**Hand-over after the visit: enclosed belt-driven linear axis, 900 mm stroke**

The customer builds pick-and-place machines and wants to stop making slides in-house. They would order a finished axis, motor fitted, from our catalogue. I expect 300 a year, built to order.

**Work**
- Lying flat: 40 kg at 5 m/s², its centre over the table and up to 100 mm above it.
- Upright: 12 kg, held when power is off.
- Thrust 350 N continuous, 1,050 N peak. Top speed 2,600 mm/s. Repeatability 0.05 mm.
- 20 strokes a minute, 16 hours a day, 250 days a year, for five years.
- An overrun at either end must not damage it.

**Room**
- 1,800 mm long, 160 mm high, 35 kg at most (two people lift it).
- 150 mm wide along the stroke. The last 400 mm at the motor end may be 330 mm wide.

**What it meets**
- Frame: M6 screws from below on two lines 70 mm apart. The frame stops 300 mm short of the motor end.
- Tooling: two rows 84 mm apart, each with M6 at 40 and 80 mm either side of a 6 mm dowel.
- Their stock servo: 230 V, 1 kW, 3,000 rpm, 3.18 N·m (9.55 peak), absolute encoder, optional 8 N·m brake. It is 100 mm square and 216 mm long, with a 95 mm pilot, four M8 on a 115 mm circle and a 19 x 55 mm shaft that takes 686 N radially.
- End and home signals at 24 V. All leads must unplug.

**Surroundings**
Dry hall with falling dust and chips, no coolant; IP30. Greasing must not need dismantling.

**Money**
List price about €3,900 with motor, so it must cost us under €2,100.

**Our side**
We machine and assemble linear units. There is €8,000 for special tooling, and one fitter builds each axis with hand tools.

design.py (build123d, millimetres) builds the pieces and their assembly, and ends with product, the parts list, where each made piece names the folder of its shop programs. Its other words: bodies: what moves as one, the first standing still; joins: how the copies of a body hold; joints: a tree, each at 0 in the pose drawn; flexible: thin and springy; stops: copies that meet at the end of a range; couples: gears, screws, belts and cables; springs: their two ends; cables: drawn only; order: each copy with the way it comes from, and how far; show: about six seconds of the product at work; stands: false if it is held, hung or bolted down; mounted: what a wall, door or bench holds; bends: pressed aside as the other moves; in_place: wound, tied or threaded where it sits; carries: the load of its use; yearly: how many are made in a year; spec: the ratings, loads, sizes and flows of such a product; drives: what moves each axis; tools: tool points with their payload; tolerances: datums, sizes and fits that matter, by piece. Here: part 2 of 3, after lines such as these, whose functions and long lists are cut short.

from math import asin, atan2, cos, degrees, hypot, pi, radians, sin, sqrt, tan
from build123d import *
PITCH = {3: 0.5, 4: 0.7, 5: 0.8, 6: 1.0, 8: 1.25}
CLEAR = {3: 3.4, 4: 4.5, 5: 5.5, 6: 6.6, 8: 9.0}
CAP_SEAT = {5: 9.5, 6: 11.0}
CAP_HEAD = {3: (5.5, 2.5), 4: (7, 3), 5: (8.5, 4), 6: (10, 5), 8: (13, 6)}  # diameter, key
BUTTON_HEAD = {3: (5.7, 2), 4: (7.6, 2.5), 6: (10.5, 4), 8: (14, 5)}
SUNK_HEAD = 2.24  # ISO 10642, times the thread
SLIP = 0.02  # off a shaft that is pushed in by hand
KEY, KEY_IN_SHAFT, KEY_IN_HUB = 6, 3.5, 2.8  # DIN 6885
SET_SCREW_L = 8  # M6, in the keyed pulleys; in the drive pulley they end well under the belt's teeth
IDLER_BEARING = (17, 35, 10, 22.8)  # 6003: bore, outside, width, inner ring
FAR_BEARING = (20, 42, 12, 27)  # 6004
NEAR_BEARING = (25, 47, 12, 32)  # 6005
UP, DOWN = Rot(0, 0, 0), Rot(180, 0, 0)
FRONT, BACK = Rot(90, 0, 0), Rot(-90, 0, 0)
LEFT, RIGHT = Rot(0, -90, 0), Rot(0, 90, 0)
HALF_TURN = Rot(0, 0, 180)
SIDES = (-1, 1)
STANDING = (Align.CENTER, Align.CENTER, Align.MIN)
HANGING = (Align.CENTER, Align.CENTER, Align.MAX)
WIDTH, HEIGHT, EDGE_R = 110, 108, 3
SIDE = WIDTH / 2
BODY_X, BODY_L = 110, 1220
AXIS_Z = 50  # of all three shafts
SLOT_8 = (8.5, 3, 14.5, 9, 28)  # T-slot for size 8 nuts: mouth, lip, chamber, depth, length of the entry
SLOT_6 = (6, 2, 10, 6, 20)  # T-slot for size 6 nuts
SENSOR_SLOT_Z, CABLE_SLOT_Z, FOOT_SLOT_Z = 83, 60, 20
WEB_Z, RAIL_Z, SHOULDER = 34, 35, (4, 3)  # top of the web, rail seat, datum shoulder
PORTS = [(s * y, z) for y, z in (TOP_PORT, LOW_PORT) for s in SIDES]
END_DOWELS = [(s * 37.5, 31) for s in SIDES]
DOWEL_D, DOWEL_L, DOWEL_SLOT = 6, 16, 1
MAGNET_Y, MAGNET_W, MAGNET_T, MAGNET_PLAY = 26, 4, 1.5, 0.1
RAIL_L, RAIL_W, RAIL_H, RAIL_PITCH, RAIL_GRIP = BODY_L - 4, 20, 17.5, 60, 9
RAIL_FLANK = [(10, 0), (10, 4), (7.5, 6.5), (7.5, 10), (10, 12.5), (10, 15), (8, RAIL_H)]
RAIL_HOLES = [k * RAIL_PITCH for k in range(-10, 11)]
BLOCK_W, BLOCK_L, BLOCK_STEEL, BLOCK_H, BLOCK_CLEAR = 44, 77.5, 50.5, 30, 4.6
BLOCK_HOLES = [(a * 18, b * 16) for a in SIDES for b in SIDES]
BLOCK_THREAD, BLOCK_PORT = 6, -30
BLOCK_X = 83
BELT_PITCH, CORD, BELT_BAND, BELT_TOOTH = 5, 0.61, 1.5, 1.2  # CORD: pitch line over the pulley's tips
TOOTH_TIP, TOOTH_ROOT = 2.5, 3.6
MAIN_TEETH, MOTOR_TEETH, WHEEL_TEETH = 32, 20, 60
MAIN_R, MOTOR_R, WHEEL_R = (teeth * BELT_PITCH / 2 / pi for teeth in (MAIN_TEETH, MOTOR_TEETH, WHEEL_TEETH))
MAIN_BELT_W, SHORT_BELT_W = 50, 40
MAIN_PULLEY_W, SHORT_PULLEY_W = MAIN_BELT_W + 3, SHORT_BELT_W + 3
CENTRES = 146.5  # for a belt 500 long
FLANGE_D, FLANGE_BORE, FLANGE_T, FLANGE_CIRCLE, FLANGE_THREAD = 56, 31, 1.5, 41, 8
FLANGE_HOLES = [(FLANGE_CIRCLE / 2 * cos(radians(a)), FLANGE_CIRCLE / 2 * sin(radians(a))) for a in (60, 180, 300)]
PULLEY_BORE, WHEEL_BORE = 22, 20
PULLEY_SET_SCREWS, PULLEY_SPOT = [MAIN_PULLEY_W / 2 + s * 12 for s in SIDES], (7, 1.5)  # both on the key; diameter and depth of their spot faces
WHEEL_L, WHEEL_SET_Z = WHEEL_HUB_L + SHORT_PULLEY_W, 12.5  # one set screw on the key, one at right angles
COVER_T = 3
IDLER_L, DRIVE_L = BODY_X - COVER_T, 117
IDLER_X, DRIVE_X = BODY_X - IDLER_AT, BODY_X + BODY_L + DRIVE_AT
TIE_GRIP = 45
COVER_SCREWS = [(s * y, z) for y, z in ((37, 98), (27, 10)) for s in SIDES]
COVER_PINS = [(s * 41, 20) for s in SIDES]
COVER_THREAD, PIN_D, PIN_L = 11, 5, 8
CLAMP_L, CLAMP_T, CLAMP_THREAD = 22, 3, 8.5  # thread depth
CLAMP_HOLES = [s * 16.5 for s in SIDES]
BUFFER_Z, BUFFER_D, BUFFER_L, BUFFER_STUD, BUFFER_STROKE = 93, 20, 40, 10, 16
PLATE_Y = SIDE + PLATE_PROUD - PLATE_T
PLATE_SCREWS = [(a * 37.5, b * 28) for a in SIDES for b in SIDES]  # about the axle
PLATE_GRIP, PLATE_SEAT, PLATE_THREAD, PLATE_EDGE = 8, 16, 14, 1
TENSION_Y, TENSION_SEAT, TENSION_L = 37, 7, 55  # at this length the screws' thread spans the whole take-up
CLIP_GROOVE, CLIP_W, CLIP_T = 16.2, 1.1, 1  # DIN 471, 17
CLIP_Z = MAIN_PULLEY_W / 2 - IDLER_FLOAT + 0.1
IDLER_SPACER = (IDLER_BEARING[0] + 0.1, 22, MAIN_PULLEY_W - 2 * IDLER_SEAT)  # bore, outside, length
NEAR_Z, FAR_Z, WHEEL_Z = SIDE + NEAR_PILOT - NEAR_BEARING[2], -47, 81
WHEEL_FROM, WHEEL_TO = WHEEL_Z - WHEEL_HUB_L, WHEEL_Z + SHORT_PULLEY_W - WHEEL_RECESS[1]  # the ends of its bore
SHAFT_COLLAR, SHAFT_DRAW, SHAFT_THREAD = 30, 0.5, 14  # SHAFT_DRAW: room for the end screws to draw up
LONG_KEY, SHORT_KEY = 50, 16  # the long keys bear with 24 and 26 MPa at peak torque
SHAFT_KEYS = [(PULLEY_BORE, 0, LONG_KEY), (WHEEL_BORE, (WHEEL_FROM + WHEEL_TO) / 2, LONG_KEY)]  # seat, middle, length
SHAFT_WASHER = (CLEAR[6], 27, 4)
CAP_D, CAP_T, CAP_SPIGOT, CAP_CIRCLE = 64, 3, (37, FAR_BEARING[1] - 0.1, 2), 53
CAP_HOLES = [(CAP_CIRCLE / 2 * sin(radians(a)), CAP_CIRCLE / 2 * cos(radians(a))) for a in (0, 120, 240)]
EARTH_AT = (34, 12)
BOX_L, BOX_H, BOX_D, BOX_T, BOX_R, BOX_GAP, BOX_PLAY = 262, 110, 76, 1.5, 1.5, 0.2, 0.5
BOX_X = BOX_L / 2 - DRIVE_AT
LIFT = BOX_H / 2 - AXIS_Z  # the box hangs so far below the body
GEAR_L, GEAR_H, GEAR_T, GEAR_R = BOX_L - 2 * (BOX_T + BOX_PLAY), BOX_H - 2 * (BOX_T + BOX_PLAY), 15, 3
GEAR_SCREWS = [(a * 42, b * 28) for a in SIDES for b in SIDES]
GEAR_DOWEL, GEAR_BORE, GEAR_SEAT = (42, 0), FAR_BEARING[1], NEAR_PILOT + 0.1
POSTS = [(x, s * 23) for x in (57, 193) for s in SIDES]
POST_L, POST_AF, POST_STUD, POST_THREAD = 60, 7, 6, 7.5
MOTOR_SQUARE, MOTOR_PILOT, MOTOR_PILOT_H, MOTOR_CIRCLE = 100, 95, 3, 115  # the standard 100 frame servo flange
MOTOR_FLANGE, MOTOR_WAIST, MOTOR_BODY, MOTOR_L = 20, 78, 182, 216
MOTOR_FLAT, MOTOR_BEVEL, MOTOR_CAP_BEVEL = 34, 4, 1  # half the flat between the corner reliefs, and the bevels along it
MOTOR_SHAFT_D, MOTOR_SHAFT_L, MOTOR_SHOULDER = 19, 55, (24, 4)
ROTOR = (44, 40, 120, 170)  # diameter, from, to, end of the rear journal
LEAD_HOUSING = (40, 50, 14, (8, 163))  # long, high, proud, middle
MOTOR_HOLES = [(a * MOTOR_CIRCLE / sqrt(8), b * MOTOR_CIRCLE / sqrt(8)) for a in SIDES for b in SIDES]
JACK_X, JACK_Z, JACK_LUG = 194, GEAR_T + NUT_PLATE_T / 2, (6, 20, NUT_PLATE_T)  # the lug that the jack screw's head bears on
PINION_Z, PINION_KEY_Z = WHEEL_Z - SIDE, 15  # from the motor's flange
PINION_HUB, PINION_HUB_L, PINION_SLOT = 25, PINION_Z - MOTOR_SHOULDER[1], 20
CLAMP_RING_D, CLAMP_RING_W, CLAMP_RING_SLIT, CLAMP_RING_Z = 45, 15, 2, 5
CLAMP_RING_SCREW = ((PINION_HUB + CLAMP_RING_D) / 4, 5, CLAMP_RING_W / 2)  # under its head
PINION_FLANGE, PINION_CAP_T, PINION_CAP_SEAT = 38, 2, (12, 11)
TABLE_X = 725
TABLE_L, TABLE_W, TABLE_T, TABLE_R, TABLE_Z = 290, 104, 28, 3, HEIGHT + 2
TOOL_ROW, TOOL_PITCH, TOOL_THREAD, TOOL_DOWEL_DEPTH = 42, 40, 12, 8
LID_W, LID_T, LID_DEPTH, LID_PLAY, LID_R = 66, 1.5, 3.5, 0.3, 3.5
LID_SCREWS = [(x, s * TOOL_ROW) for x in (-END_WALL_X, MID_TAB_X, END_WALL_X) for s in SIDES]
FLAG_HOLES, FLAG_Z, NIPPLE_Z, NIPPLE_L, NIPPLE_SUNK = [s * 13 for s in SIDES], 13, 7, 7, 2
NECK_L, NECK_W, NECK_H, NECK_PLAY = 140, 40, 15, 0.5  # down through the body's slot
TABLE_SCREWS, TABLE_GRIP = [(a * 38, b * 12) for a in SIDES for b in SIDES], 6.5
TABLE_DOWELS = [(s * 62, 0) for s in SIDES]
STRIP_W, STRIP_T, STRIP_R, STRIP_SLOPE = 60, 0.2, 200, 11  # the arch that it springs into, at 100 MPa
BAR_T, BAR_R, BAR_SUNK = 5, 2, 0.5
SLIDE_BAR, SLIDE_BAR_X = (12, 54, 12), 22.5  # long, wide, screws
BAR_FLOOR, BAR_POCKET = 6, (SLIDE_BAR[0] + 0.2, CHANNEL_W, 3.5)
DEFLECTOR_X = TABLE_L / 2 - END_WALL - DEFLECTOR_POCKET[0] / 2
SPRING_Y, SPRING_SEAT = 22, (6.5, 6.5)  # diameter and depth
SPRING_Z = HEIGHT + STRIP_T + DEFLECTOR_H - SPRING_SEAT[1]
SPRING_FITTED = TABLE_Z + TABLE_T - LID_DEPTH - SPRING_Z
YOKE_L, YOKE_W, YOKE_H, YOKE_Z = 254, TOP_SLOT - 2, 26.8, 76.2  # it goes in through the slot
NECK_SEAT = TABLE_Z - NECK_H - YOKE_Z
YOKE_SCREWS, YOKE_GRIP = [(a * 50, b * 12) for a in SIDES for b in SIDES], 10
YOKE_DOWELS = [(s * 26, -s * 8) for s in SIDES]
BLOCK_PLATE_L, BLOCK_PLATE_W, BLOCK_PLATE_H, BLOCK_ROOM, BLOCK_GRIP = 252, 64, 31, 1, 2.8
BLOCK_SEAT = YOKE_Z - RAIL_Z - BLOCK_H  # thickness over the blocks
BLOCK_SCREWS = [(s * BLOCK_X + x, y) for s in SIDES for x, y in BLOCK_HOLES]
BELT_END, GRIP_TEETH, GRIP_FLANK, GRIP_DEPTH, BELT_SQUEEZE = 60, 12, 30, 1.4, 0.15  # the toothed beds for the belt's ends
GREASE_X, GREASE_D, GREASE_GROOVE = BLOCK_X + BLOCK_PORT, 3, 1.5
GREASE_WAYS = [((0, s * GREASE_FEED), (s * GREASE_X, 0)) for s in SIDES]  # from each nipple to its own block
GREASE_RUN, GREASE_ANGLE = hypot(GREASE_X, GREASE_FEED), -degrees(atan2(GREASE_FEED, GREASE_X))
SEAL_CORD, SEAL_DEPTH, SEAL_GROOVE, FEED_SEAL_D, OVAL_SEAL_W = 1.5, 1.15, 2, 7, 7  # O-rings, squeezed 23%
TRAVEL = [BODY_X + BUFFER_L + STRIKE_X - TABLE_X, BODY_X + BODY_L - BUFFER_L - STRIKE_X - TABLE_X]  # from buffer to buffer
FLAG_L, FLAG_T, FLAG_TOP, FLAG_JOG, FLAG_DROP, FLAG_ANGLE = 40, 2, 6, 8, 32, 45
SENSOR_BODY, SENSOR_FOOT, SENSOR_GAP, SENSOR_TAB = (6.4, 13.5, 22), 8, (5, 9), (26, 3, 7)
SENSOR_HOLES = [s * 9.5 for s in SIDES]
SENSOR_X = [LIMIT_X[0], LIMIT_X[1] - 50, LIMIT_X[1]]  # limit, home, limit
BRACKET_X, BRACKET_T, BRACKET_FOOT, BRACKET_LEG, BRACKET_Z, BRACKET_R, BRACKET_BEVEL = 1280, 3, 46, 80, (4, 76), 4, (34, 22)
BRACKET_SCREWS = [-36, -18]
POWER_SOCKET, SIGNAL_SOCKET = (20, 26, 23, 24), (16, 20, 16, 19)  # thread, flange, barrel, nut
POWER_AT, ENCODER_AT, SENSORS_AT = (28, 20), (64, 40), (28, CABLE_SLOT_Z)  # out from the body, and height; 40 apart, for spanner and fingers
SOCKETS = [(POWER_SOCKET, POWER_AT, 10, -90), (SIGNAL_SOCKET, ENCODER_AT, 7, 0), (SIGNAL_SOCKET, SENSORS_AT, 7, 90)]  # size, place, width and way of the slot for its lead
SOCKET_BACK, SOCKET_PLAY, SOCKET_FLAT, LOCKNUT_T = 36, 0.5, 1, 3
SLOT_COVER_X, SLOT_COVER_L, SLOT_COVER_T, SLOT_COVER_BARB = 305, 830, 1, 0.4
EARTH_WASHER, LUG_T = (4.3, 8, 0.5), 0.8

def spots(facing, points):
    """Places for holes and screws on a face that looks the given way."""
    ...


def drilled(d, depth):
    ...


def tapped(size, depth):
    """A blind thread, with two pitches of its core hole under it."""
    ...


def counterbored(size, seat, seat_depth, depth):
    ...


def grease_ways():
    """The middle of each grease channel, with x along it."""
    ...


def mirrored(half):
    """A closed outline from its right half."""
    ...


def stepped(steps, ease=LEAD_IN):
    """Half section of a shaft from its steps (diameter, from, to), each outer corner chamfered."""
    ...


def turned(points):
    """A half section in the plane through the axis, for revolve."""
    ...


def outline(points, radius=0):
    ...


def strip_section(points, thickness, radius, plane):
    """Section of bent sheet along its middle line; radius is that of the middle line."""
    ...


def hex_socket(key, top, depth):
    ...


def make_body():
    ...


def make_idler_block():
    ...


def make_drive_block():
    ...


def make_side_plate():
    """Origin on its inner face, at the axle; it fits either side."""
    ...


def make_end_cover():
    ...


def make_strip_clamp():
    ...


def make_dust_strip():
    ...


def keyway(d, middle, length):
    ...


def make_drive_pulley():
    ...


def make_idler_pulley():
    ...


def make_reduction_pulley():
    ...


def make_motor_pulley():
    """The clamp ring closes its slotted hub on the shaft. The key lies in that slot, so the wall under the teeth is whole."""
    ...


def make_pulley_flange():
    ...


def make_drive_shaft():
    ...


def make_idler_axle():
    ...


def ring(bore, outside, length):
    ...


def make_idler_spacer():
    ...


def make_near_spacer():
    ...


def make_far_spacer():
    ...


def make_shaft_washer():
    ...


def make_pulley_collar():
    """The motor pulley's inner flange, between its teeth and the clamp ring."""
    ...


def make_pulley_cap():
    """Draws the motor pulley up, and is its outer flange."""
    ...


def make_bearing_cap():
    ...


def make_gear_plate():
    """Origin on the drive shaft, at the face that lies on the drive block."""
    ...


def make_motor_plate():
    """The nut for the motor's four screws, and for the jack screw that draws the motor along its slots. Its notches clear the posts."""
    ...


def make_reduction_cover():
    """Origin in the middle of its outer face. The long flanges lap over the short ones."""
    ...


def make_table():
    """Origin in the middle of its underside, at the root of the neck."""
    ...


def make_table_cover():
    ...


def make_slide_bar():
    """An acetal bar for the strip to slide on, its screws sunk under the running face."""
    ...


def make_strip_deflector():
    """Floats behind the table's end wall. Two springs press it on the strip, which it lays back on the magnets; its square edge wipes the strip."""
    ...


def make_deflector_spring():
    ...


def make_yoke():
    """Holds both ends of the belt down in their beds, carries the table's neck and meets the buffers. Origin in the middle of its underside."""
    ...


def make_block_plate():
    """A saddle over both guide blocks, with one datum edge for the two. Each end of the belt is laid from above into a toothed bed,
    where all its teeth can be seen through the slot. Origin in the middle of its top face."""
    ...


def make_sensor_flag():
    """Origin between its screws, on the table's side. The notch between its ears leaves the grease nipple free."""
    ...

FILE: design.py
def socket_holes():
    """Each socket's hole has a flat against turning, and is slotted to the edge so that it comes off with its lead still on. The leg's top corner is cut off."""
    (run, drop), top = BRACKET_BEVEL, BRACKET_Z[1]
    with BuildSketch() as holes:
        for socket, at, slot, way in SOCKETS:
            radius = (socket[0] + SOCKET_PLAY) / 2
            with Locations(Location(at, way)):
                Circle(radius)
                Rectangle(BRACKET_LEG / 4, slot, align=(Align.MIN, Align.CENTER))
                with Locations((SOCKET_FLAT - radius, 0)):
                    Rectangle(SOCKET_FLAT, 2 * radius, align=(Align.MAX, Align.CENTER), mode=Mode.SUBTRACT)
        add(outline([(BRACKET_LEG - run, top), (BRACKET_LEG, top - drop), (BRACKET_LEG, top)]))
    return holes.sketch


def make_socket_bracket():
    """Origin on the body's side, under the face that the sockets' nuts bear on."""
    low, high = BRACKET_Z
    mid = BRACKET_T / 2
    with BuildPart() as bracket:
        line = [(-BRACKET_FOOT, mid), (-mid, mid), (-mid, BRACKET_LEG)]
        extrude(strip_section(line, BRACKET_T, 1.5 * BRACKET_T, Plane.XY.offset(low)), high - low, dir=(0, 0, 1))
        fillet(bracket.edges().filter_by(Axis.X).group_by(Axis.Y)[-1], BRACKET_R)
        with spots(BACK, [(x, BRACKET_T, FOOT_SLOT_Z) for x in BRACKET_SCREWS]):
            drilled(CLEAR[6], BRACKET_T)
        extrude(Plane.YZ * socket_holes(), -BRACKET_T, mode=Mode.SUBTRACT)
    return bracket.part


# ---------------------------------------------------------------- bought parts
def shank(size, length):
    ease = min(0.12 * size, 0.6)
    return [(size / 2, ease - length), (size / 2 - ease, -length), (0, -length)]


def make_cap_screw(size, length):
    head, key = CAP_HEAD[size]
    with BuildPart() as screw:
        revolve(turned([(0, size), (0.45 * head, size), (head / 2, 0.9 * size), (head / 2, 0), (size / 2, 0), *shank(size, length)]))
        hex_socket(key, size, 0.55 * size)
    return screw.part


def make_button_screw(size, length):
    head, key = BUTTON_HEAD[size]
    high = 0.55 * size
    with BuildPart() as screw:
        with BuildSketch(Plane.XZ):
            with BuildLine():
                Polyline((head / 2, 0.15 * high), (head / 2, 0), (size / 2, 0), *shank(size, length), (0, high), (0.22 * head, high))
                RadiusArc((0.22 * head, high), (head / 2, 0.15 * high), 0.6 * head)
            make_face()
        revolve()
        hex_socket(key, high, 0.6 * high)
    return screw.part


def make_sunk_screw(size, length):
    head = SUNK_HEAD * size
    with BuildPart() as screw:
        revolve(turned([(0, 0), (head / 2, 0), (size / 2, (size - head) / 2), *shank(size, length)]))
        hex_socket(BUTTON_HEAD[size][1], 0, 0.44 * size)
    return screw.part


def make_set_screw(size, length):
    with BuildPart() as screw:
        revolve(turned([(0, 0), (size / 2, 0), *shank(size, length)]))
        hex_socket(size / 2, 0, 0.39 * length)
    return screw.part


def make_dowel(d, length):
    with BuildPart() as dowel:
        revolve(turned(stepped([(d, 0, length)], d / 10)))
    return dowel.part


def make_key(length):
    """Lies in a keyway on +x, along z; origin on its underside."""
    with BuildPart() as key:
        with BuildSketch(Plane.YZ):
            SlotOverall(length, KEY, rotation=90)
        extrude(amount=KEY)
    return key.part


def make_clamp_ring():
    """One-piece clamping collar, slit on +x."""
    x, seat, z = CLAMP_RING_SCREW
    with BuildPart() as collar:
        add(ring(PINION_HUB, CLAMP_RING_D, CLAMP_RING_W))
        Box(CLAMP_RING_D, CLAMP_RING_SLIT, CLAMP_RING_W, align=(Align.MIN, Align.CENTER, Align.MIN), mode=Mode.SUBTRACT)
        with spots(BACK, [(x, CLAMP_RING_D / 2, z)]):
            counterbored(6, CAP_SEAT[6], CLAMP_RING_D / 2 - seat, CLAMP_RING_D / 2)
            drilled(6, CLAMP_RING_D)
    return collar.part


def make_feed_seal():
    with BuildPart() as seal:
        Torus((FEED_SEAL_D - SEAL_CORD) / 2, SEAL_CORD / 2)
    return seal.part


def make_channel_seal():
    """An O-ring, as it lies in its oval groove."""
    with BuildSketch(Plane.YZ) as cord:
        with Locations((OVAL_SEAL_W / 2, 0)):
            Circle(SEAL_CORD / 2)
    with BuildPart() as seal:
        for turn in (UP, HALF_TURN):
            extrude(turn * cord.sketch, GREASE_RUN / 2, both=True)
            revolve(turn * Pos(-GREASE_RUN / 2, 0, 0) * cord.sketch, Axis.Z.located(turn * Pos(-GREASE_RUN / 2, 0, 0)), 180)
    return seal.part


def make_inner_ring(bearing):
    bore, _, width, race = bearing
    return ring(bore, race, width)


def make_outer_ring(bearing):
    """With its balls and seals."""
    bore, outside, width, race = bearing
    with BuildPart() as outer:
        add(ring(race + 0.06, outside, width))
        for facing, z in ((DOWN, 0), (UP, width)):
            with spots(facing, [(0, 0, z)]):
                drilled(outside - 0.85 * (race - bore), 0.3)
    return outer.part


def make_circlip():
    with BuildPart() as clip:
        with BuildSketch():
            with Locations((-0.5, 0)):
                Circle(CLIP_GROOVE / 2 + 1.8)
            with Locations(*[(CLIP_GROOVE / 2 + 1.6, s * 2.6) for s in SIDES]):
                Circle(2.1)
                Circle(0.85, mode=Mode.SUBTRACT)
            Circle(CLIP_GROOVE / 2, mode=Mode.SUBTRACT)
            Rectangle(CLIP_GROOVE, 1.4, align=(Align.MIN, Align.CENTER), mode=Mode.SUBTRACT)
        extrude(amount=CLIP_T)
    return clip.part


def make_rail():
    with BuildPart() as rail:
        extrude(Plane.YZ * outline(mirrored(RAIL_FLANK)), RAIL_L / 2, both=True)
        with spots(UP, [(x, 0, RAIL_H) for x in RAIL_HOLES]):
            drilled(6, RAIL_H)
            drilled(CAP_SEAT[5], RAIL_H - RAIL_GRIP)
    return rail.part


def make_guide_block():
    """Origin on the rail's seat."""
    with BuildPart() as block:
        with Locations((0, 0, BLOCK_CLEAR)):
            Box(BLOCK_STEEL, BLOCK_W, BLOCK_H - BLOCK_CLEAR, align=STANDING)
            Box(BLOCK_L, BLOCK_W - 1, BLOCK_H - BLOCK_CLEAR - 0.5, align=STANDING)
        with Locations((BLOCK_PORT, 0, BLOCK_H)):  # top grease port with its seal
            Cylinder(4, 1, align=HANGING)
            drilled(GREASE_D, BLOCK_H - RAIL_H)
        track = [(y + 0.04, z + 0.04 * (z == RAIL_H)) for y, z in RAIL_FLANK]
        extrude(Plane.YZ * outline(mirrored(track)), BLOCK_L, both=True, mode=Mode.SUBTRACT)
        with spots(UP, [(x, y, BLOCK_H) for x, y in BLOCK_HOLES]):
            drilled(5, BLOCK_THREAD)
    return block.part


class BeltPath:
    """The pitch line round a wheel at the origin and one at +x, clockwise from where it leaves the first."""

    def __init__(self, first_r, second_r, centres):
        self.first_r, self.second_r, self.centres = first_r, second_r, centres
        self.leave = pi / 2 - asin((first_r - second_r) / centres)
        self.run, self.wrap = centres * sin(self.leave), 2 * self.leave * second_r
        self.length = 2 * self.run + self.wrap + 2 * (pi - self.leave) * first_r
        self.teeth = round(self.length / BELT_PITCH)

    def point(self, s, inward):
        s %= self.length
        if s < self.run:
            x, r, angle, along = 0, self.first_r, self.leave, s
        elif s < self.run + self.wrap:
            x, r, angle, along = self.centres, self.second_r, self.leave - (s - self.run) / self.second_r, 0
        elif s < 2 * self.run + self.wrap:
            x, r, angle, along = self.centres, self.second_r, -self.leave, s - self.run - self.wrap
        else:
            x, r, angle, along = 0, self.first_r, self.leave + (self.length - s) / self.first_r, 0
        return x + (r - inward) * cos(angle) + along * sin(angle), (r - inward) * sin(angle) - along * cos(angle)

    def first_tooth(self):
        """It lies in a groove of the first wheel, which has a tooth on +x."""
        return (self.leave * self.first_r - BELT_PITCH / 2) % BELT_PITCH

    def second_turn(self):
        """Degrees by which the second wheel is turned to mesh."""
        return degrees((self.run + self.wrap / 2 - self.first_tooth() - BELT_PITCH / 2) % BELT_PITCH / self.second_r)


MAIN_PATH, SHORT_PATH = BeltPath(MAIN_R, MAIN_R, DRIVE_X - IDLER_X), BeltPath(WHEEL_R, MOTOR_R, CENTRES)


def make_belt(path, width):
    tooth = [(-TOOTH_ROOT / 2, CORD), (-TOOTH_TIP / 2, CORD + BELT_TOOTH), (TOOTH_TIP / 2, CORD + BELT_TOOTH), (TOOTH_ROOT / 2, CORD)]
    inside = [path.point(path.first_tooth() + k * path.length / path.teeth + s, inward) for k in range(path.teeth) for s, inward in tooth]
    turn = 2 * path.run + path.wrap
    stations = (0, path.run, path.run + path.wrap / 2, path.run + path.wrap, turn, (turn + path.length) / 2)
    a, b, c, d, e, f = (path.point(s, CORD - BELT_BAND) for s in stations)
    with BuildLine() as back:
        Line(a, b)
        ThreePointArc(b, c, d)
        Line(d, e)
        ThreePointArc(e, f, a)
    with BuildPart() as belt:
        extrude(Face(back.wire(), [Wire.make_polygon(inside)]), width / 2, both=True)
    return belt.part


def make_main_belt():
    """Open-ended; its ends lie in the beds of the block plate."""
    with BuildPart() as belt:
        add(make_belt(MAIN_PATH, MAIN_BELT_W))
        with Locations((TABLE_X - IDLER_X, MAIN_R)):
            Box(2 * BELT_END, MAIN_R, MAIN_BELT_W, mode=Mode.SUBTRACT)
    return belt.part


def make_motor_case():
    """Origin in the middle of its flange face; the shaft points to +z."""
    half, (long, high, proud, (housing_y, housing_z)) = MOTOR_SQUARE / 2, LEAD_HOUSING
    rotor_d, rotor_from, rotor_to, journal_end = ROTOR
    with BuildPart() as case:
        with BuildSketch():
            RectangleRounded(MOTOR_SQUARE, MOTOR_SQUARE, 3)
            with Locations(*MOTOR_HOLES):
                Circle(CLEAR[8] / 2, mode=Mode.SUBTRACT)
        extrude(amount=-MOTOR_FLANGE)
        Cylinder(MOTOR_PILOT / 2, MOTOR_PILOT_H, align=STANDING)
        for start, end, size, relief, bevel in ((MOTOR_FLANGE, MOTOR_WAIST, MOTOR_SQUARE, 3, MOTOR_BEVEL), (MOTOR_WAIST, MOTOR_BODY - 2, MOTOR_SQUARE, 9, MOTOR_BEVEL),
                                                (MOTOR_BODY - 2, MOTOR_BODY, MOTOR_SQUARE - 3, 9, MOTOR_BEVEL), (MOTOR_BODY, MOTOR_L, MOTOR_SQUARE, 8, MOTOR_CAP_BEVEL)):
            with BuildSketch(Plane.XY.offset(-start)) as section:
                Rectangle(size, size)
                with GridLocations(MOTOR_SQUARE, MOTOR_SQUARE, 2, 2):
                    RectangleRounded(2 * (half - MOTOR_FLAT), 2 * (half - MOTOR_FLAT), relief, mode=Mode.SUBTRACT)
                chamfer([v for v in section.vertices() if max(abs(v.X), abs(v.Y)) > size / 2 - 0.01], bevel)
            extrude(amount=start - end)
        with BuildSketch(Plane.YZ.offset(-half)):  # housing for the two leads
            with Locations((housing_y, -housing_z)):
                RectangleRounded(high, long, 9)
        extrude(amount=-proud)
        fillet(case.edges().group_by(Axis.X)[0], 6)
        with Locations((0, 0, MOTOR_PILOT_H)):
            drilled(MOTOR_SHOULDER[0] + 0.06, MOTOR_PILOT_H + journal_end + 0.1)
        with Locations((0, 0, 0.1 - rotor_from)):
            drilled(rotor_d + 1, rotor_to - rotor_from + 0.2)
    return case.part


def make_motor_rotor():
    (shoulder_d, shoulder_z), (rotor_d, rotor_from, rotor_to, journal_end) = MOTOR_SHOULDER, ROTOR
    steps = [(shoulder_d, -journal_end, -rotor_to), (rotor_d, -rotor_to, -rotor_from), (shoulder_d, -rotor_from, shoulder_z), (MOTOR_SHAFT_D - SLIP, shoulder_z, MOTOR_SHAFT_L)]
    with BuildPart() as rotor:
        revolve(turned(stepped(steps)))
        keyway(MOTOR_SHAFT_D, PINION_KEY_Z, SHORT_KEY)
        with spots(UP, [(0, 0, MOTOR_SHAFT_L)]):
            tapped(6, SHAFT_THREAD)
    return rotor.part


def make_post():
    with BuildPart() as post:
        with BuildSketch():
            RegularPolygon(POST_AF / 2, 6, major_radius=False)
        extrude(amount=POST_L)
        Cylinder(4 / 2, POST_STUD, align=HANGING)
        with spots(UP, [(0, 0, POST_L)]):
            drilled(4, 10)
    return post.part


def make_buffer():
    with BuildPart() as buffer:
        Cylinder(BUFFER_D / 2, BUFFER_L, align=STANDING)
        fillet(buffer.edges().sort_by(Axis.Z)[-1], 3)
        Cylinder(6 / 2, BUFFER_STUD, align=HANGING)
    return buffer.part


def make_magnet_strip():
    with BuildPart() as magnet:
        Box(BODY_L - 2, MAGNET_W, MAGNET_T, align=STANDING)
    return magnet.part


def make_grease_nipple():
    """Flush type, with a funnel for the gun's point."""
    with BuildPart() as nipple:
        revolve(turned([(2.2, 0), (3, 0), (3, -NIPPLE_L), (0.8, -NIPPLE_L), (0.8, -1.4)]))
    return nipple.part


def make_slot_nut(size, slot):
    """Origin on the body's side; it bears on the slot's lips from behind."""
    mouth, lip, chamber, depth, _ = slot
    with BuildPart() as nut:
        with Locations((0, 0, -lip)):
            Box(chamber, chamber - 0.6, depth - lip - 0.5, align=HANGING)
            Box(chamber, mouth - 0.4, lip - 0.5, align=STANDING)
        Hole(size / 2)
    return nut.part


def make_slot_cover():
    """Keeps the sensors' leads in a size 8 slot. Origin on the body's side; its barbs catch behind the lips."""
    half, lip = SLOT_8[0] / 2, SLOT_8[1]
    leg = [(half, 0), (half, -lip), (half + SLOT_COVER_BARB, -lip), (half - 0.3, -lip - 1.2), (half - SLOT_COVER_T, -lip - 1.2), (half - SLOT_COVER_T, -SLOT_COVER_T)]
    with BuildPart() as cover:
        extrude(Plane.YZ * outline(mirrored(leg)), SLOT_COVER_L, dir=(1, 0, 0))
    return cover.part


def make_sensor():
    """Origin between its screws; the fork opens upward."""
    thick, out, high = SENSOR_BODY
    with BuildPart() as sensor:
        with Locations((0, out / 2, -SENSOR_FOOT)):
            Box(thick, out, high, align=STANDING)
        with Locations((0, out / 2, high - SENSOR_FOOT)):
            Box(thick, *SENSOR_GAP, align=HANGING, mode=Mode.SUBTRACT)
        Box(*SENSOR_TAB, align=(Align.CENTER, Align.MIN, Align.CENTER))
        with spots(BACK, [(x, SENSOR_TAB[1], 0) for x in SENSOR_HOLES]):
            drilled(CLEAR[3], SENSOR_TAB[1])
    return sensor.part


def make_socket(size, pins):
    """A keyed round socket with a back shell that grips the lead; origin on the panel, the plug comes from +z."""
    thread, flange, barrel, _ = size
    with BuildPart() as socket:
        revolve(turned(stepped([(thread - 4, -SOCKET_BACK, -9), (thread, -9, 0), (flange, 0, 3), (barrel, 3, 16)])))
        with Locations((SOCKET_FLAT - thread / 2, 0, 0)):
            Box(SOCKET_FLAT, thread, 9, align=(Align.MAX, Align.CENTER, Align.MAX), mode=Mode.SUBTRACT)
        with Locations((0, 0, 16)):
            drilled(barrel - 3, 9)
        with Locations((barrel / 2 - 1.5, 0, 7)):  # key
            Box(2, 2, 8, align=STANDING)
        with Locations((0, 0, 7)):
            with PolarLocations(barrel / 4, pins, 180 / pins):
                Cylinder(barrel / 28, 6, align=STANDING)
    return socket.part


def make_locknut(size):
    with BuildPart() as nut:
        with BuildSketch():
            RegularPolygon(size[3] / 2, 6, major_radius=False)
            Circle(size[0] / 2, mode=Mode.SUBTRACT)
        extrude(amount=LOCKNUT_T)
    return nut.part


def make_earth_lug():
    with BuildPart() as lug:
        with BuildSketch():
            Circle(4)
            Rectangle(14, 4, align=(Align.MAX, Align.CENTER))
            Circle(4.3 / 2, mode=Mode.SUBTRACT)
        extrude(amount=LUG_T)
        with Locations((-11, 0, 0)):
            Box(6, 4, 4, align=STANDING)
    return lug.part


# ---------------------------------------------------------------- assembly
FRAME = Pos(0, 0, LIFT)
IDLER_END, DRIVE_END = FRAME * Pos(BODY_X, 0, 0) * HALF_TURN, FRAME * Pos(BODY_X + BODY_L, 0, 0)
ENDS = [(IDLER_END, IDLER_L), (DRIVE_END, DRIVE_L)]
IDLER, SHAFT = FRAME * Pos(IDLER_X, 0, AXIS_Z) * FRONT, FRAME * Pos(DRIVE_X, 0, AXIS_Z) * FRONT
GEAR = SHAFT * Pos(0, 0, SIDE)
MOTOR = GEAR * Pos(CENTRES, 0, 0)
MOTOR_SHAFT = MOTOR * Rot(0, 0, SHORT_PATH.second_turn())
CARRIAGE = FRAME * Pos(TABLE_X, 0, 0)
YOKE, TABLE = CARRIAGE * Pos(0, 0, YOKE_Z), CARRIAGE * Pos(0, 0, TABLE_Z)
BLOCKS = [CARRIAGE * turn * Pos(BLOCK_X, 0, 0) for turn in (HALF_TURN, UP)]
PLATES = [IDLER * turn * Pos(0, 0, PLATE_Y) for turn in (UP, Rot(0, 180, 0))]
FLANGES = [axis * turn * Pos(0, 0, MAIN_PULLEY_W / 2) for axis in (IDLER, SHAFT) for turn in (UP, DOWN)]
BARS = [TABLE * Pos(s * SLIDE_BAR_X, 0, BAR_FLOOR) for s in SIDES]
SPRINGS = [(TABLE_X + a * DEFLECTOR_X, b * SPRING_Y) for a in SIDES for b in SIDES]
CLAMP_RING = MOTOR_SHAFT * Pos(0, 0, CLAMP_RING_Z)
CAP = FRAME * Pos(DRIVE_X, SIDE, AXIS_Z) * BACK
EARTH = DRIVE_END * Pos(EARTH_AT[0], SIDE, EARTH_AT[1]) * BACK
BRACKET = FRAME * Pos(BRACKET_X, SIDE, 0)
SOCKET_AT = [BRACKET * Pos(-BRACKET_T, *at) * LEFT * Rot(0, 0, 90 - way) for _, at, _, way in SOCKETS]

if __name__ == "__main__":
    dowel, cover_pin = make_dowel(DOWEL_D, DOWEL_L), make_dowel(PIN_D, PIN_L)
    cap_m3x8, cap_m4x16, cap_m5x8, cap_m5x16 = (make_cap_screw(*size) for size in ((3, 8), (4, 16), (5, 8), (5, 16)))
    cap_m6x16, cap_m6x20, cap_m6x60, cap_m8x45 = (make_cap_screw(*size) for size in ((6, 16), (6, 20), (6, 60), (8, 45)))
    button_m3x8, button_m4x8, button_m4x10 = (make_button_screw(*size) for size in ((3, 8), (4, 8), (4, 10)))
    button_m6x10, button_m6x12, button_m6x16, button_m8x20 = (make_button_screw(*size) for size in ((6, 10), (6, 12), (6, 16), (8, 20)))
    sunk_m3x10, set_screw, tension_screw = make_sunk_screw(3, 10), make_set_screw(6, SET_SCREW_L), make_cap_screw(6, TENSION_L)
    magnet, end_cover, buffer, strip_clamp, side_plate = make_magnet_strip(), make_end_cover(), make_buffer(), make_strip_clamp(), make_side_plate()
    idler_inner, idler_outer, circlip, flange = make_inner_ring(IDLER_BEARING), make_outer_ring(IDLER_BEARING), make_circlip(), make_pulley_flange()
    washer, long_key, post = make_shaft_washer(), make_key(LONG_KEY), make_post()
    guide_block, feed_seal, channel_seal = make_guide_block(), make_feed_seal(), make_channel_seal()
    slide_bar, deflector, spring, nipple = make_slide_bar(), make_strip_deflector(), make_deflector_spring(), make_grease_nipple()
    sensor, sensor_nut, bracket_nut, signal_nut = make_sensor(), make_slot_nut(3, SLOT_6), make_slot_nut(6, SLOT_8), make_locknut(SIGNAL_SOCKET)
    idler_seats = [IDLER * turn * Pos(0, 0, IDLER_SPACER[2] / 2) for turn in (UP, DOWN)]
    shaft_ends = [SHAFT * Pos(0, 0, FAR_Z) * DOWN, SHAFT * Pos(0, 0, WHEEL_TO)]
    on_key = KEY - KEY_IN_SHAFT + SET_SCREW_L
    set_screws = [*[Pos(PULLEY_BORE / 2 + on_key, 0, z - MAIN_PULLEY_W / 2) * RIGHT for z in PULLEY_SET_SCREWS],
                  Pos(WHEEL_BORE / 2 + on_key, 0, WHEEL_FROM + WHEEL_SET_Z) * RIGHT, Pos(0, (WHEEL_BORE - SLIP) / 2 + SET_SCREW_L, WHEEL_FROM + WHEEL_SET_Z) * BACK]
    pinion_end = MOTOR_SHAFT * Pos(0, 0, PINION_Z + SHORT_PULLEY_W)

    assembly = Compound(children=[
        FRAME * Pos(BODY_X, 0, 0) * make_body(),  # Body-1
        *[FRAME * Pos(BODY_X + BODY_L / 2, s * MAGNET_Y, HEIGHT - MAGNET_T - MAGNET_PLAY) * magnet for s in SIDES],  # Magnet strip
        FRAME * Pos(BODY_X + BODY_L / 2, 0, RAIL_Z) * make_rail(),  # Rail-1
        *[FRAME * Pos(BODY_X + BODY_L / 2 + x, 0, RAIL_Z + RAIL_GRIP) * cap_m5x16 for x in RAIL_HOLES],  # Rail screw

        IDLER_END * make_idler_block(),  # Idler block-1
        DRIVE_END * make_drive_block(),  # Drive block-1
        *[end * Pos(-DOWEL_L / 2, y, z) * RIGHT * dowel for end, _ in ENDS for y, z in END_DOWELS],  # End dowel
        *[end * Pos(TIE_GRIP, y, z) * RIGHT * cap_m6x60 for end, _ in ENDS for y, z in PORTS],  # Tie screw
        *[end * Pos(0, 0, BUFFER_Z) * LEFT * buffer for end, _ in ENDS],  # Buffer
        *[end * Pos(length, 0, 0) * Plane.YZ.location * end_cover for end, length in ENDS],  # End cover
        *[end * Pos(length + COVER_T, y, z) * LEFT * cover_pin for end, length in ENDS for y, z in COVER_PINS],  # Cover pin
        *[end * Pos(length + COVER_T, y, z) * RIGHT * button_m6x12 for end, length in ENDS for y, z in COVER_SCREWS],  # End cover screw

        IDLER * make_idler_axle(),  # Idler axle-1
        IDLER * Pos(0, 0, -MAIN_PULLEY_W / 2) * make_idler_pulley(),  # Idler pulley-1
        IDLER * Pos(0, 0, -IDLER_SPACER[2] / 2) * make_idler_spacer(),  # Idler spacer-1
        *[seat * idler_inner for seat in idler_seats],  # Idler bearing inner ring
        *[seat * idler_outer for seat in idler_seats],  # Idler bearing outer ring
        *[IDLER * turn * Pos(0, 0, CLIP_Z) * circlip for turn in (UP, DOWN)],  # Circlip
        *[place * side_plate for place in PLATES],  # Side plate

        *[place * Pos(x, y, PLATE_GRIP) * button_m8x20 for place in PLATES for x, y in PLATE_SCREWS],  # Side plate screw
        *[IDLER_END * Pos(IDLER_L - TENSION_SEAT, s * TENSION_Y, AXIS_Z) * RIGHT * tension_screw for s in SIDES],  # Tension screw with thread lock
        *[place * flange for place in FLANGES],  # Pulley flange
        *[place * Pos(x, y, FLANGE_T) * button_m3x8 for place in FLANGES for x, y in FLANGE_HOLES],  # Flange screw with thread lock
        IDLER * make_main_belt(),  # Main belt-1

        SHAFT * make_drive_shaft(),  # Drive shaft-1
        SHAFT * Pos(0, 0, -MAIN_PULLEY_W / 2) * make_drive_pulley(),  # Drive pulley-1
        *[SHAFT * Pos(d / 2 - KEY_IN_SHAFT, 0, z) * long_key for d, z, _ in SHAFT_KEYS],  # Long key
        *[SHAFT * place * set_screw for place in set_screws],  # Pulley set screw with thread lock
        SHAFT * Pos(0, 0, MAIN_PULLEY_W / 2) * make_near_spacer(),  # Near spacer-1
        SHAFT * Pos(0, 0, FAR_Z + FAR_BEARING[2]) * make_far_spacer(),  # Far spacer-1
        SHAFT * Pos(0, 0, NEAR_Z) * make_inner_ring(NEAR_BEARING),  # Near bearing inner ring-1
        SHAFT * Pos(0, 0, NEAR_Z) * make_outer_ring(NEAR_BEARING),  # Near bearing outer ring-1
        SHAFT * Pos(0, 0, FAR_Z) * make_inner_ring(FAR_BEARING),  # Far bearing inner ring-1
        SHAFT * Pos(0, 0, FAR_Z) * make_outer_ring(FAR_BEARING),  # Far bearing outer ring-1
        *[end * washer for end in shaft_ends],  # Shaft washer
        *[end * Pos(0, 0, SHAFT_WASHER[2]) * button_m6x16 for end in shaft_ends],  # Shaft screw with thread lock
        CAP * make_bearing_cap(),  # Bearing cap-1
        *[CAP * Pos(x, y, CAP_T) * button_m4x10 for x, y in CAP_HOLES],  # Bearing cap screw

        GEAR * make_gear_plate(),  # Gear plate-1
        GEAR * Pos(*GEAR_DOWEL, -DOWEL_L / 2) * dowel,  # Gear plate dowel-1
        *[GEAR * Pos(x, y, PLATE_GRIP) * button_m8x20 for x, y in GEAR_SCREWS],  # Gear plate screw
        MOTOR * make_motor_case(),  # Servo motor case-1
        MOTOR_SHAFT * make_motor_rotor(),  # Servo motor rotor-1
        MOTOR * Pos(0, 0, GEAR_T) * make_motor_plate(),  # Motor plate-1
        *[MOTOR * Pos(x, y, -MOTOR_FLANGE) * DOWN * cap_m8x45 for x, y in MOTOR_HOLES],  # Motor screw
        GEAR * Pos(JACK_X, 0, JACK_Z) * RIGHT * cap_m4x16,  # Jack screw with thread lock-1
        SHAFT * Pos(0, 0, WHEEL_FROM) * make_reduction_pulley(),  # Reduction pulley-1
        MOTOR_SHAFT * Pos(MOTOR_SHAFT_D / 2 - KEY_IN_SHAFT, 0, PINION_KEY_Z) * make_key(SHORT_KEY),  # Short key-1
        MOTOR_SHAFT * Pos(0, 0, PINION_Z - PINION_HUB_L) * make_motor_pulley(),  # Motor pulley-1
        CLAMP_RING * make_clamp_ring(),  # Clamp ring-1
        CLAMP_RING * Pos(*CLAMP_RING_SCREW) * BACK * cap_m6x16,  # Clamp ring screw with thread lock-1
        CLAMP_RING * Pos(0, 0, CLAMP_RING_W) * make_pulley_collar(),  # Pulley collar-1
        pinion_end * make_pulley_cap(),  # Pulley cap-1
        pinion_end * Pos(0, 0, PINION_CAP_T - PINION_CAP_SEAT[1]) * button_m6x16,  # Shaft screw with thread lock-3
        SHAFT * Pos(0, 0, WHEEL_Z + SHORT_PULLEY_W / 2) * make_belt(SHORT_PATH, SHORT_BELT_W),  # Reduction belt-1
        *[GEAR * Pos(x, y, GEAR_T) * post for x, y in POSTS],  # Post
        GEAR * Pos(BOX_X, 0, GEAR_T + POST_L + BOX_T) * DOWN * make_reduction_cover(),  # Reduction cover-1
        *[GEAR * Pos(x, y, GEAR_T + POST_L + BOX_T) * button_m4x8 for x, y in POSTS],  # Reduction cover screw

        *[place * Pos(0, 0, RAIL_Z) * guide_block for place in BLOCKS],  # Guide block
        YOKE * make_block_plate(),  # Block plate-1
        *[YOKE * Pos(x, y, BLOCK_GRIP - BLOCK_SEAT) * cap_m5x8 for x, y in BLOCK_SCREWS],  # Block screw with thread lock
        *[YOKE * way * Pos(0, 0, -SEAL_DEPTH / 2) * channel_seal for way in grease_ways()],  # Grease channel seal
        YOKE * make_yoke(),  # Yoke-1
        *[YOKE * Pos(x, y, -DOWEL_L / 2) * dowel for x, y in YOKE_DOWELS],  # Yoke dowel
        *[YOKE * Pos(x, y, YOKE_GRIP) * cap_m6x20 for x, y in YOKE_SCREWS],  # Yoke screw
        *[YOKE * Pos(*feed, NECK_SEAT - SEAL_DEPTH / 2) * feed_seal for feed, _ in GREASE_WAYS],  # Grease feed seal
        TABLE * make_table(),  # Table-1
        *[TABLE * Pos(x, y, -NECK_H - DOWEL_L / 2) * dowel for x, y in TABLE_DOWELS],  # Table dowel
        *[TABLE * Pos(x, y, TABLE_GRIP - NECK_H) * cap_m6x16 for x, y in TABLE_SCREWS],  # Table screw
        *[TABLE * Pos(0, s * (TABLE_W / 2 - NIPPLE_SUNK), NIPPLE_Z) * facing * nipple for s, facing in zip(SIDES, (FRONT, BACK))],  # Grease nipple
        *[place * slide_bar for place in BARS],  # Slide bar
        *[place * Pos(0, s * SLIDE_BAR[2], BAR_T - BAR_SUNK) * sunk_m3x10 for place in BARS for s in SIDES],  # Bar screw with thread lock
        *[CARRIAGE * Pos(s * DEFLECTOR_X, 0, HEIGHT + STRIP_T) * deflector for s in SIDES],  # Strip deflector
        *[FRAME * Pos(x, y, SPRING_Z) * spring for x, y in SPRINGS],  # Deflector spring
        TABLE * Pos(0, 0, TABLE_T - LID_DEPTH) * make_table_cover(),  # Table cover-1
        *[TABLE * Pos(x, y, TABLE_T - LID_DEPTH + LID_T) * button_m3x8 for x, y in LID_SCREWS],  # Table cover screw with thread lock

        CARRIAGE * Pos(0, 0, HEIGHT) * make_dust_strip(),  # Dust strip-1
        *[end * Pos(CLAMP_L / 2, 0, HEIGHT + STRIP_T) * strip_clamp for end, _ in ENDS],  # Strip clamp
        *[end * Pos(CLAMP_L / 2, y, HEIGHT + STRIP_T + CLAMP_T) * button_m4x10 for end, _ in ENDS for y in CLAMP_HOLES],  # Strip clamp screw

        TABLE * Pos(0, TABLE_W / 2, FLAG_Z) * make_sensor_flag(),  # Sensor flag-1
        *[TABLE * Pos(x, TABLE_W / 2 + FLAG_T, FLAG_Z) * BACK * button_m4x8 for x in FLAG_HOLES],  # Flag screw with thread lock
        *[FRAME * Pos(x, SIDE, SENSOR_SLOT_Z) * sensor for x in SENSOR_X],  # Photo sensor
        *[FRAME * Pos(x + dx, SIDE, SENSOR_SLOT_Z) * BACK * sensor_nut for x in SENSOR_X for dx in SENSOR_HOLES],  # Sensor nut
        *[FRAME * Pos(x + dx, SIDE + SENSOR_TAB[1], SENSOR_SLOT_Z) * BACK * cap_m3x8 for x in SENSOR_X for dx in SENSOR_HOLES],  # Sensor screw
        BRACKET * make_socket_bracket(),  # Socket bracket-1
        *[BRACKET * Pos(x, 0, FOOT_SLOT_Z) * BACK * bracket_nut for x in BRACKET_SCREWS],  # Bracket nut
        *[BRACKET * Pos(x, BRACKET_T, FOOT_SLOT_Z) * BACK * button_m6x10 for x in BRACKET_SCREWS],  # Bracket screw
        SOCKET_AT[0] * make_socket(POWER_SOCKET, 6),  # Power socket-1
        SOCKET_AT[1] * make_socket(SIGNAL_SOCKET, 8),  # Encoder socket-1
        SOCKET_AT[2] * make_socket(SIGNAL_SOCKET, 5),  # Sensor socket-1
        SOCKET_AT[0] * Pos(0, 0, -BRACKET_T - LOCKNUT_T) * make_locknut(POWER_SOCKET),  # Power socket nut-1
        *[place * Pos(0, 0, -BRACKET_T - LOCKNUT_T) * signal_nut for place in SOCKET_AT[1:]],  # Signal socket nut
        FRAME * Pos(SLOT_COVER_X, SIDE, CABLE_SLOT_Z) * BACK * make_slot_cover(),  # Slot cover-1
        EARTH * ring(*EARTH_WASHER),  # Earth washer-1
        EARTH * Pos(0, 0, EARTH_WASHER[2]) * make_earth_lug(),  # Earth lug-1
        EARTH * Pos(0, 0, EARTH_WASHER[2] + LUG_T) * button_m4x8,  # Earth screw-1
    ])


# ---------------------------------------------------------------- product
def copies(name, *numbers):
    """copies("Post", 4) names all four; copies("Post", 3, 4) the third to the fourth."""
    first, last = numbers if len(numbers) == 2 else (1, numbers[0])
    return [f"{name}-{k}" for k in range(first, last + 1)]


def point(x, y, z):
    return [x, y, z + LIFT]


def made(name, material, finish):
    return {name: {"folder": name.lower().replace(" ", "_"), "material": material, "finish": finish}}


def thread(male, size, start, end, pitch=None):
    return {"male": male, "d": size, "pitch": pitch or PITCH[size], "from": start, "to": end}


def put(names, way, travel):
    return {"put": [names] if isinstance(names, str) else names, "from": way, "travel": travel}


def lead(d, finish, *stations):
    return {"d": d, "finish": finish, "through": [["frame", point(*at), way] for at, way in stations]}


def sensor_lead(x, row):
    """Down from a sensor into the middle slot, along it behind the lip, out at its entry and round to the socket."""
    lane_y, lane_z = SIDE - 6.5, CABLE_SLOT_Z + 4.5 * row
    socket_y, socket_z = SIDE + SENSORS_AT[0], SENSORS_AT[1] + 3.2 * row
    return lead(3, "dark grey plastic",
                ((x, SIDE + SENSOR_BODY[1] / 2, SENSOR_SLOT_Z - SENSOR_FOOT), BELOW),
                ((x + 14, SIDE + 5, CABLE_SLOT_Z), [1, -0.3, 0]),
                ((x + 40, lane_y + 2, CABLE_SLOT_Z), [1, -0.2, 0]),
                ((x + 65, lane_y, lane_z), PLUS_X),
                ((SOCKET_END, lane_y, lane_z), PLUS_X),
                ((SOCKET_END + (socket_y - lane_y) / 2, (socket_y + lane_y) / 2, (lane_z + socket_z) / 2), PLUS_Y),
                ((SOCKET_END, socket_y, socket_z), MINUS_X))


PLUS_X, MINUS_X, PLUS_Y, MINUS_Y, ABOVE, BELOW = [1, 0, 0], [-1, 0, 0], [0, 1, 0], [0, -1, 0], [0, 0, 1], [0, 0, -1]
ROTOR_TURN = radians(SHORT_PATH.second_turn())
SOCKET_END = BRACKET_X - BRACKET_T + SOCKET_BACK
LEAD_X, LEAD_Y = DRIVE_X + CENTRES - MOTOR_SQUARE / 2 - LEAD_HOUSING[2], LEAD_HOUSING[3][1] - SIDE
LEAD = MAIN_TEETH * BELT_PITCH  # travel for a turn of the drive shaft
RATIO = WHEEL_TEETH / MOTOR_TEETH
ALUMINIUM, SHEET, ANODISED = "aluminium 6061-T6", "aluminium 5052-H32", "anodised aluminium"
SERVO = "AC servo motor, 100 frame, 230 V 1 kW, 3.18 N m rated, 9.55 N m peak, 3000 rpm, 23-bit absolute encoder, 24 V brake 8 N m, radial load 686 N"

product = {
    "name": "Enclosed belt-driven linear axis 110, 900 stroke",
    "yearly": 300,
    "pieces": {
        **made("Body", "aluminium 6063-T6", ANODISED),
        **made("Idler block", ALUMINIUM, ANODISED),
        **made("Drive block", ALUMINIUM, ANODISED),
        **made("Side plate", ALUMINIUM, ANODISED),
        **made("End cover", SHEET, ANODISED),
        **made("Idler axle", "stainless steel 303", "stainless steel"),
        **made("Idler pulley", ALUMINIUM, ANODISED),
        **made("Idler spacer", ALUMINIUM, "aluminium"),
        **made("Pulley flange", "stainless steel 304", "stainless steel"),
        **made("Drive shaft", "stainless steel 303", "stainless steel"),
        **made("Drive pulley", ALUMINIUM, ANODISED),
        **made("Near spacer", ALUMINIUM, "aluminium"),
        **made("Far spacer", ALUMINIUM, "aluminium"),
        **made("Shaft washer", "steel C45", "blackened steel"),
        **made("Bearing cap", ALUMINIUM, ANODISED),
        **made("Gear plate", ALUMINIUM, ANODISED),
        **made("Motor plate", "mild steel S235", "zinc steel"),
        **made("Reduction pulley", ALUMINIUM, ANODISED),
        **made("Motor pulley", ALUMINIUM, ANODISED),
        **made("Pulley collar", "steel C45", "blackened steel"),
        **made("Pulley cap", "steel C45", "blackened steel"),
        **made("Reduction cover", SHEET, ANODISED),
        **made("Yoke", ALUMINIUM, ANODISED),
        **made("Block plate", "aluminium 7075-T6", "aluminium"),
        **made("Table", ALUMINIUM, ANODISED),
        **made("Table cover", SHEET, ANODISED),
        **made("Slide bar", "acetal (POM)", "black plastic"),
        **made("Strip deflector", "acetal (POM)", "black plastic"),
        **made("Deflector spring", "stainless steel 304", "stainless steel"),
        "Dust strip": {"folder": "dust_strip", "material": "stainless steel 430", "finish": "steel", "flexible": True},
        **made("Strip clamp", "stainless steel 304", "stainless steel"),
        **made("Sensor flag", "stainless steel 304", "stainless steel"),
        **made("Socket bracket", "stainless steel 304", "stainless steel"),
        "Servo motor case": {"bought": SERVO, "finish": "black paint", "grams": 3700},
        "Servo motor rotor": {"bought": SERVO, "finish": "steel", "grams": 1000,
                              "threads": [thread(False, 6, [0, 0, MOTOR_SHAFT_L], [0, 0, MOTOR_SHAFT_L - SHAFT_THREAD])]},
        "Rail": {"bought": f"profile rail HGR20 x {RAIL_L}", "material": "hardened shaft steel", "finish": "steel", "grams": 2690},
        "Guide block": {"bought": "profile rail block HGH20CA, light preload", "material": "bearing steel 100Cr6", "finish": "steel", "grams": 300,
                        "threads": [thread(False, 5, [x, y, BLOCK_H], [x, y, BLOCK_H - BLOCK_THREAD]) for x, y in BLOCK_HOLES]},
        "Main belt": {"bought": "timing belt 50 AT5, 5 mm pitch, steel cords, cut to 2710", "material": "TPU", "finish": "white plastic", "grams": 460},
        "Reduction belt": {"bought": "timing belt 40 AT5/500 GEN III, 5 mm pitch, steel cords, endless", "material": "TPU", "finish": "dark grey plastic", "grams": 72},
        # The idler's two bearings are ordered with C3 play
        **{f"{place} bearing {part} ring": {"bought": f"BEARING {size}"} for place, size in (("Idler", "6003-2RS"), ("Near", "6005-2RS"), ("Far", "6004-2RS")) for part in ("inner", "outer")},
        "Circlip": {"bought": "circlip DIN 471 17 x 1", "material": "spring steel", "finish": "blackened steel", "flexible": True},
        "Long key": {"bought": f"parallel key DIN 6885 A 6 x 6 x {LONG_KEY}", "material": "steel C45", "finish": "steel"},
        "Short key": {"bought": f"parallel key DIN 6885 A 6 x 6 x {SHORT_KEY}", "material": "steel C45", "finish": "steel"},
        "Clamp ring": {"bought": "one-piece clamping collar 25 x 45 x 15, for M6", "material": "steel C45", "finish": "blackened steel",
                       "threads": [thread(False, 6, *[[CLAMP_RING_SCREW[0], y, CLAMP_RING_SCREW[2]] for y in (-CLAMP_RING_SLIT / 2, -14)])]},
        "Grease feed seal": {"bought": "ORING 4x1.5", "material": "rubber NBR", "finish": "black rubber"},
        "Grease channel seal": {"bought": "O-ring 40 x 1.5, laid in an oval groove", "material": "rubber NBR", "finish": "black rubber"},
        "Magnet strip": {"bought": "self-adhesive bonded ferrite magnet strip 4 x 1.5", "finish": "black rubber", "grams": 27},
        "Buffer": {"bought": "polyurethane buffer 20 x 40, 90 Shore A, with M6 stud", "material": "TPU", "finish": "black rubber", "grams": 21,
                   "threads": [thread(True, 6, [0, 0, 0], [0, 0, -BUFFER_STUD])]},
        "Post": {"bought": "hexagon spacer M4 x 60, male and female", "material": "free-cutting steel 11SMnPb30", "finish": "zinc steel",
                 "threads": [thread(True, 4, [0, 0, 0], [0, 0, -POST_STUD]), thread(False, 4, [0, 0, POST_L], [0, 0, POST_L - 10])]},
        "Grease nipple": {"bought": "flush grease nipple M6", "material": "brass C360", "finish": "brass",
                          "threads": [thread(True, 6, [0, 0, 0], [0, 0, -NIPPLE_L])]},
        "Photo sensor": {"bought": "slotted photo sensor, T form, 5 mm gap, 24 V 15 mA, NPN, with lead", "finish": "black plastic", "grams": 5},
        **{name: {"bought": f"slot nut M{size} for a size {mouth} slot", "material": "mild steel S235", "finish": "zinc steel",
                  "threads": [thread(False, size, [0, 0, -0.5], [0, 0, 0.5 - slot[3]])]}
           for name, size, mouth, slot in (("Sensor nut", 3, 6, SLOT_6), ("Bracket nut", 6, 8, SLOT_8))},
        **{name: {"bought": kind, "finish": "nickel", "grams": grams, "threads": [thread(True, size[0], [0, 0, 0], [0, 0, -9], 1.5)]}
           for name, kind, size, grams in (("Power socket", "keyed panel socket M23 with cable gland, 6 poles, 630 V 28 A", POWER_SOCKET, 45),
                                           ("Encoder socket", "keyed panel socket M16 with cable gland, 8 poles, shielded, 60 V 3 A", SIGNAL_SOCKET, 20),
                                           ("Sensor socket", "keyed panel socket M16 with cable gland, 5 poles, 60 V 5 A", SIGNAL_SOCKET, 20))},
        **{name: {"bought": f"locknut M{size[0]} x 1.5", "material": "brass C360", "finish": "nickel", "threads": [thread(False, size[0], [0, 0, 0], [0, 0, LOCKNUT_T], 1.5)]}
           for name, size in (("Power socket nut", POWER_SOCKET), ("Signal socket nut", SIGNAL_SOCKET))},
        "Slot cover": {"bought": "cover strip for a size 8 slot, cut to 830", "material": "TPE", "finish": "light grey plastic"},
        "Earth washer": {"bought": "serrated lock washer DIN 6798 A 4.3", "material": "spring steel", "finish": "zinc steel"},
        "Earth lug": {"bought": "ring terminal M4, 1.5 mm2", "material": "copper", "finish": "tin"},
        **{name: {"bought": size, "finish": "zinc steel"} for size, names in {
            "ISO2338 5x8": ["Cover pin"],
            "ISO2338 6x16": ["End dowel", "Gear plate dowel", "Yoke dowel", "Table dowel"],
            "ISO4762 M3x8": ["Sensor screw"],
            "ISO4762 M4x16": ["Jack screw with thread lock"],
            "ISO4762 M5x8": ["Block screw with thread lock"],
            "ISO4762 M5x16": ["Rail screw"],
            "ISO4762 M6x16": ["Table screw", "Clamp ring screw with thread lock"],
            "ISO4762 M6x20": ["Yoke screw"],
            f"ISO4762 M6x{TENSION_L}": ["Tension screw with thread lock"],
            "ISO4762 M6x60": ["Tie screw"],
            "ISO4762 M8x45": ["Motor screw"],
            "ISO7380 M3x8": ["Flange screw with thread lock", "Table cover screw with thread lock"],
            "ISO7380 M4x8": ["Reduction cover screw", "Flag screw with thread lock", "Earth screw"],
            "ISO7380 M4x10": ["Bearing cap screw", "Strip clamp screw"],
            "ISO7380 M6x10": ["Bracket screw"],
            "ISO7380 M6x12": ["End cover screw"],
            "ISO7380 M6x16": ["Shaft screw with thread lock"],
            "ISO7380 M8x20": ["Side plate screw", "Gear plate screw"],
            "ISO10642 M3x10": ["Bar screw with thread lock"],
            f"ISO4026 M6x{SET_SCREW_L}": ["Pulley set screw with thread lock"],
        }.items() for name in names},
    },
    "bodies": {
        "frame": ["Body-1"],
        "carriage": ["Yoke-1", "Block plate-1", "Table-1", "Table cover-1", "Sensor flag-1", *copies("Guide block", 2), *copies("Block screw with thread lock", 8),
                     *copies("Yoke dowel", 2), *copies("Yoke screw", 4), *copies("Grease channel seal", 2), *copies("Grease feed seal", 2),
                     *copies("Table dowel", 2), *copies("Table screw", 4), *copies("Grease nipple", 2), *copies("Slide bar", 2), *copies("Bar screw with thread lock", 4),
                     *copies("Strip deflector", 2), *copies("Deflector spring", 4), *copies("Table cover screw with thread lock", 6), *copies("Flag screw with thread lock", 2)],
        "drive shaft": ["Drive shaft-1", "Drive pulley-1", "Reduction pulley-1", *copies("Long key", 2), *copies("Pulley set screw with thread lock", 4), "Near spacer-1", "Far spacer-1",
                        "Near bearing inner ring-1", "Far bearing inner ring-1", *copies("Shaft washer", 2), *copies("Shaft screw with thread lock", 2),
                        *copies("Pulley flange", 3, 4), *copies("Flange screw with thread lock", 7, 12)],
        "idler": ["Idler pulley-1", *copies("Idler bearing outer ring", 2), *copies("Pulley flange", 2), *copies("Flange screw with thread lock", 6)],
        "rotor": ["Servo motor rotor-1", "Motor pulley-1", "Pulley collar-1", "Pulley cap-1", "Short key-1", "Clamp ring-1", "Clamp ring screw with thread lock-1",
                  "Shaft screw with thread lock-3"],
    },
    "joins": [
        *[[magnet, "Body-1", "glue"] for magnet in copies("Magnet strip", 2)],
        *[[pin, "Body-1", "press"] for pin in copies("End dowel", 4)],
        *[[pin, block, "press"] for k, block in ((1, "Idler block-1"), (3, "Drive block-1")) for pin in copies("Cover pin", k, k + 1)],
        ["Gear plate dowel-1", "Drive block-1", "press"],
        *[[pin, "Yoke-1", "press"] for pin in copies("Yoke dowel", 2) + copies("Table dowel", 2)],
        *[[outer, "Idler pulley-1", "press"] for outer in copies("Idler bearing outer ring", 2)],
        *[[clip, "Idler axle-1", "snap"] for clip in copies("Circlip", 2)],
        ["Slot cover-1", "Body-1", "snap"],
        ["Clamp ring-1", "Motor pulley-1", "clamp"],
        ["Near bearing inner ring-1", "Drive shaft-1", "press"],
        ["Far bearing inner ring-1", "Drive shaft-1", "press"],
    ],
    "joints": [
        {"name": "travel", "type": "slide", "on": "frame", "moves": "carriage", "at": point(TABLE_X, 0, RAIL_Z + RAIL_H), "axis": PLUS_X, "range": TRAVEL},
        {"name": "drive shaft", "type": "hinge", "on": "frame", "moves": "drive shaft", "at": point(DRIVE_X, 0, AXIS_Z), "axis": PLUS_Y},
        {"name": "idler", "type": "hinge", "on": "frame", "moves": "idler", "at": point(IDLER_X, 0, AXIS_Z), "axis": PLUS_Y},
        {"name": "rotor", "type": "hinge", "on": "frame", "moves": "rotor", "at": point(DRIVE_X + CENTRES, 0, AXIS_Z), "axis": PLUS_Y},
    ],
    # Past a limit sensor the table runs 15 to the buffer and 16 into it; then the yoke meets the end block, with the deflector 2 short of the
    # strip clamp and the guide block 3 short of the rail's end. With 40 kg, full braking (33 J) and the buffer (30 J) stop it from 1500 mm/s.
    # The last 110 at each end of the stroke are a slow zone: there the drive, from its absolute encoder, ramps down to 1500 mm/s or less.
    "stops": [{"joint": "travel", "at": at, "between": ["Yoke-1", buffer]} for at, buffer in zip(TRAVEL, copies("Buffer", 2))],
    # Each run of the main belt is set to 1100 N by the two tension screws: above the peak thrust, so neither run slackens. With the table at the
    # idler end of the stroke the upper run then sounds 41 Hz. An end carries 2110 N at most, on twelve teeth and the friction of its squeeze.
    # Each run of the reduction belt is set to 310 N (165 Hz) by the jack screw. Peak torque is 600 N of pull; eight teeth bear 780 N at 3000 rpm.
    "couples": [
        {"follows": "drive shaft", "drive": "travel", "ratio": 360 / LEAD, "between": ["Drive pulley-1", "Block plate-1"], "belt": "Main belt-1"},
        {"follows": "idler", "drive": "drive shaft", "ratio": 1, "between": ["Idler pulley-1", "Drive pulley-1"], "belt": "Main belt-1"},
        {"follows": "rotor", "drive": "drive shaft", "ratio": RATIO, "between": ["Motor pulley-1", "Reduction pulley-1"], "belt": "Reduction belt-1"},
    ],
    "springs": [{"copy": spring, "from": ["carriage", point(x, y, SPRING_Z)], "to": ["carriage", point(x, y, SPRING_Z + SPRING_FITTED)]}
                for spring, (x, y) in zip(copies("Deflector spring", 4), SPRINGS)],
    "bends": [["Dust strip-1", piece] for piece in copies("Slide bar", 2) + copies("Strip deflector", 2)],
    # 3.18 N m x 3 on a pitch radius of 25.5 mm, less 6% for belts, seals and strip; 3000 rpm give 2667 mm/s.
    "drives": [{"joint": "travel", "by": ["Servo motor case-1", "Servo motor rotor-1"], "rated": 350, "peak": 1050, "speed": 2600, "brake": True}],
    "tools": [{"on": "Table-1", "at": point(TABLE_X, TOOL_ROW, TABLE_Z + TABLE_T), "payload_kg": 40}],
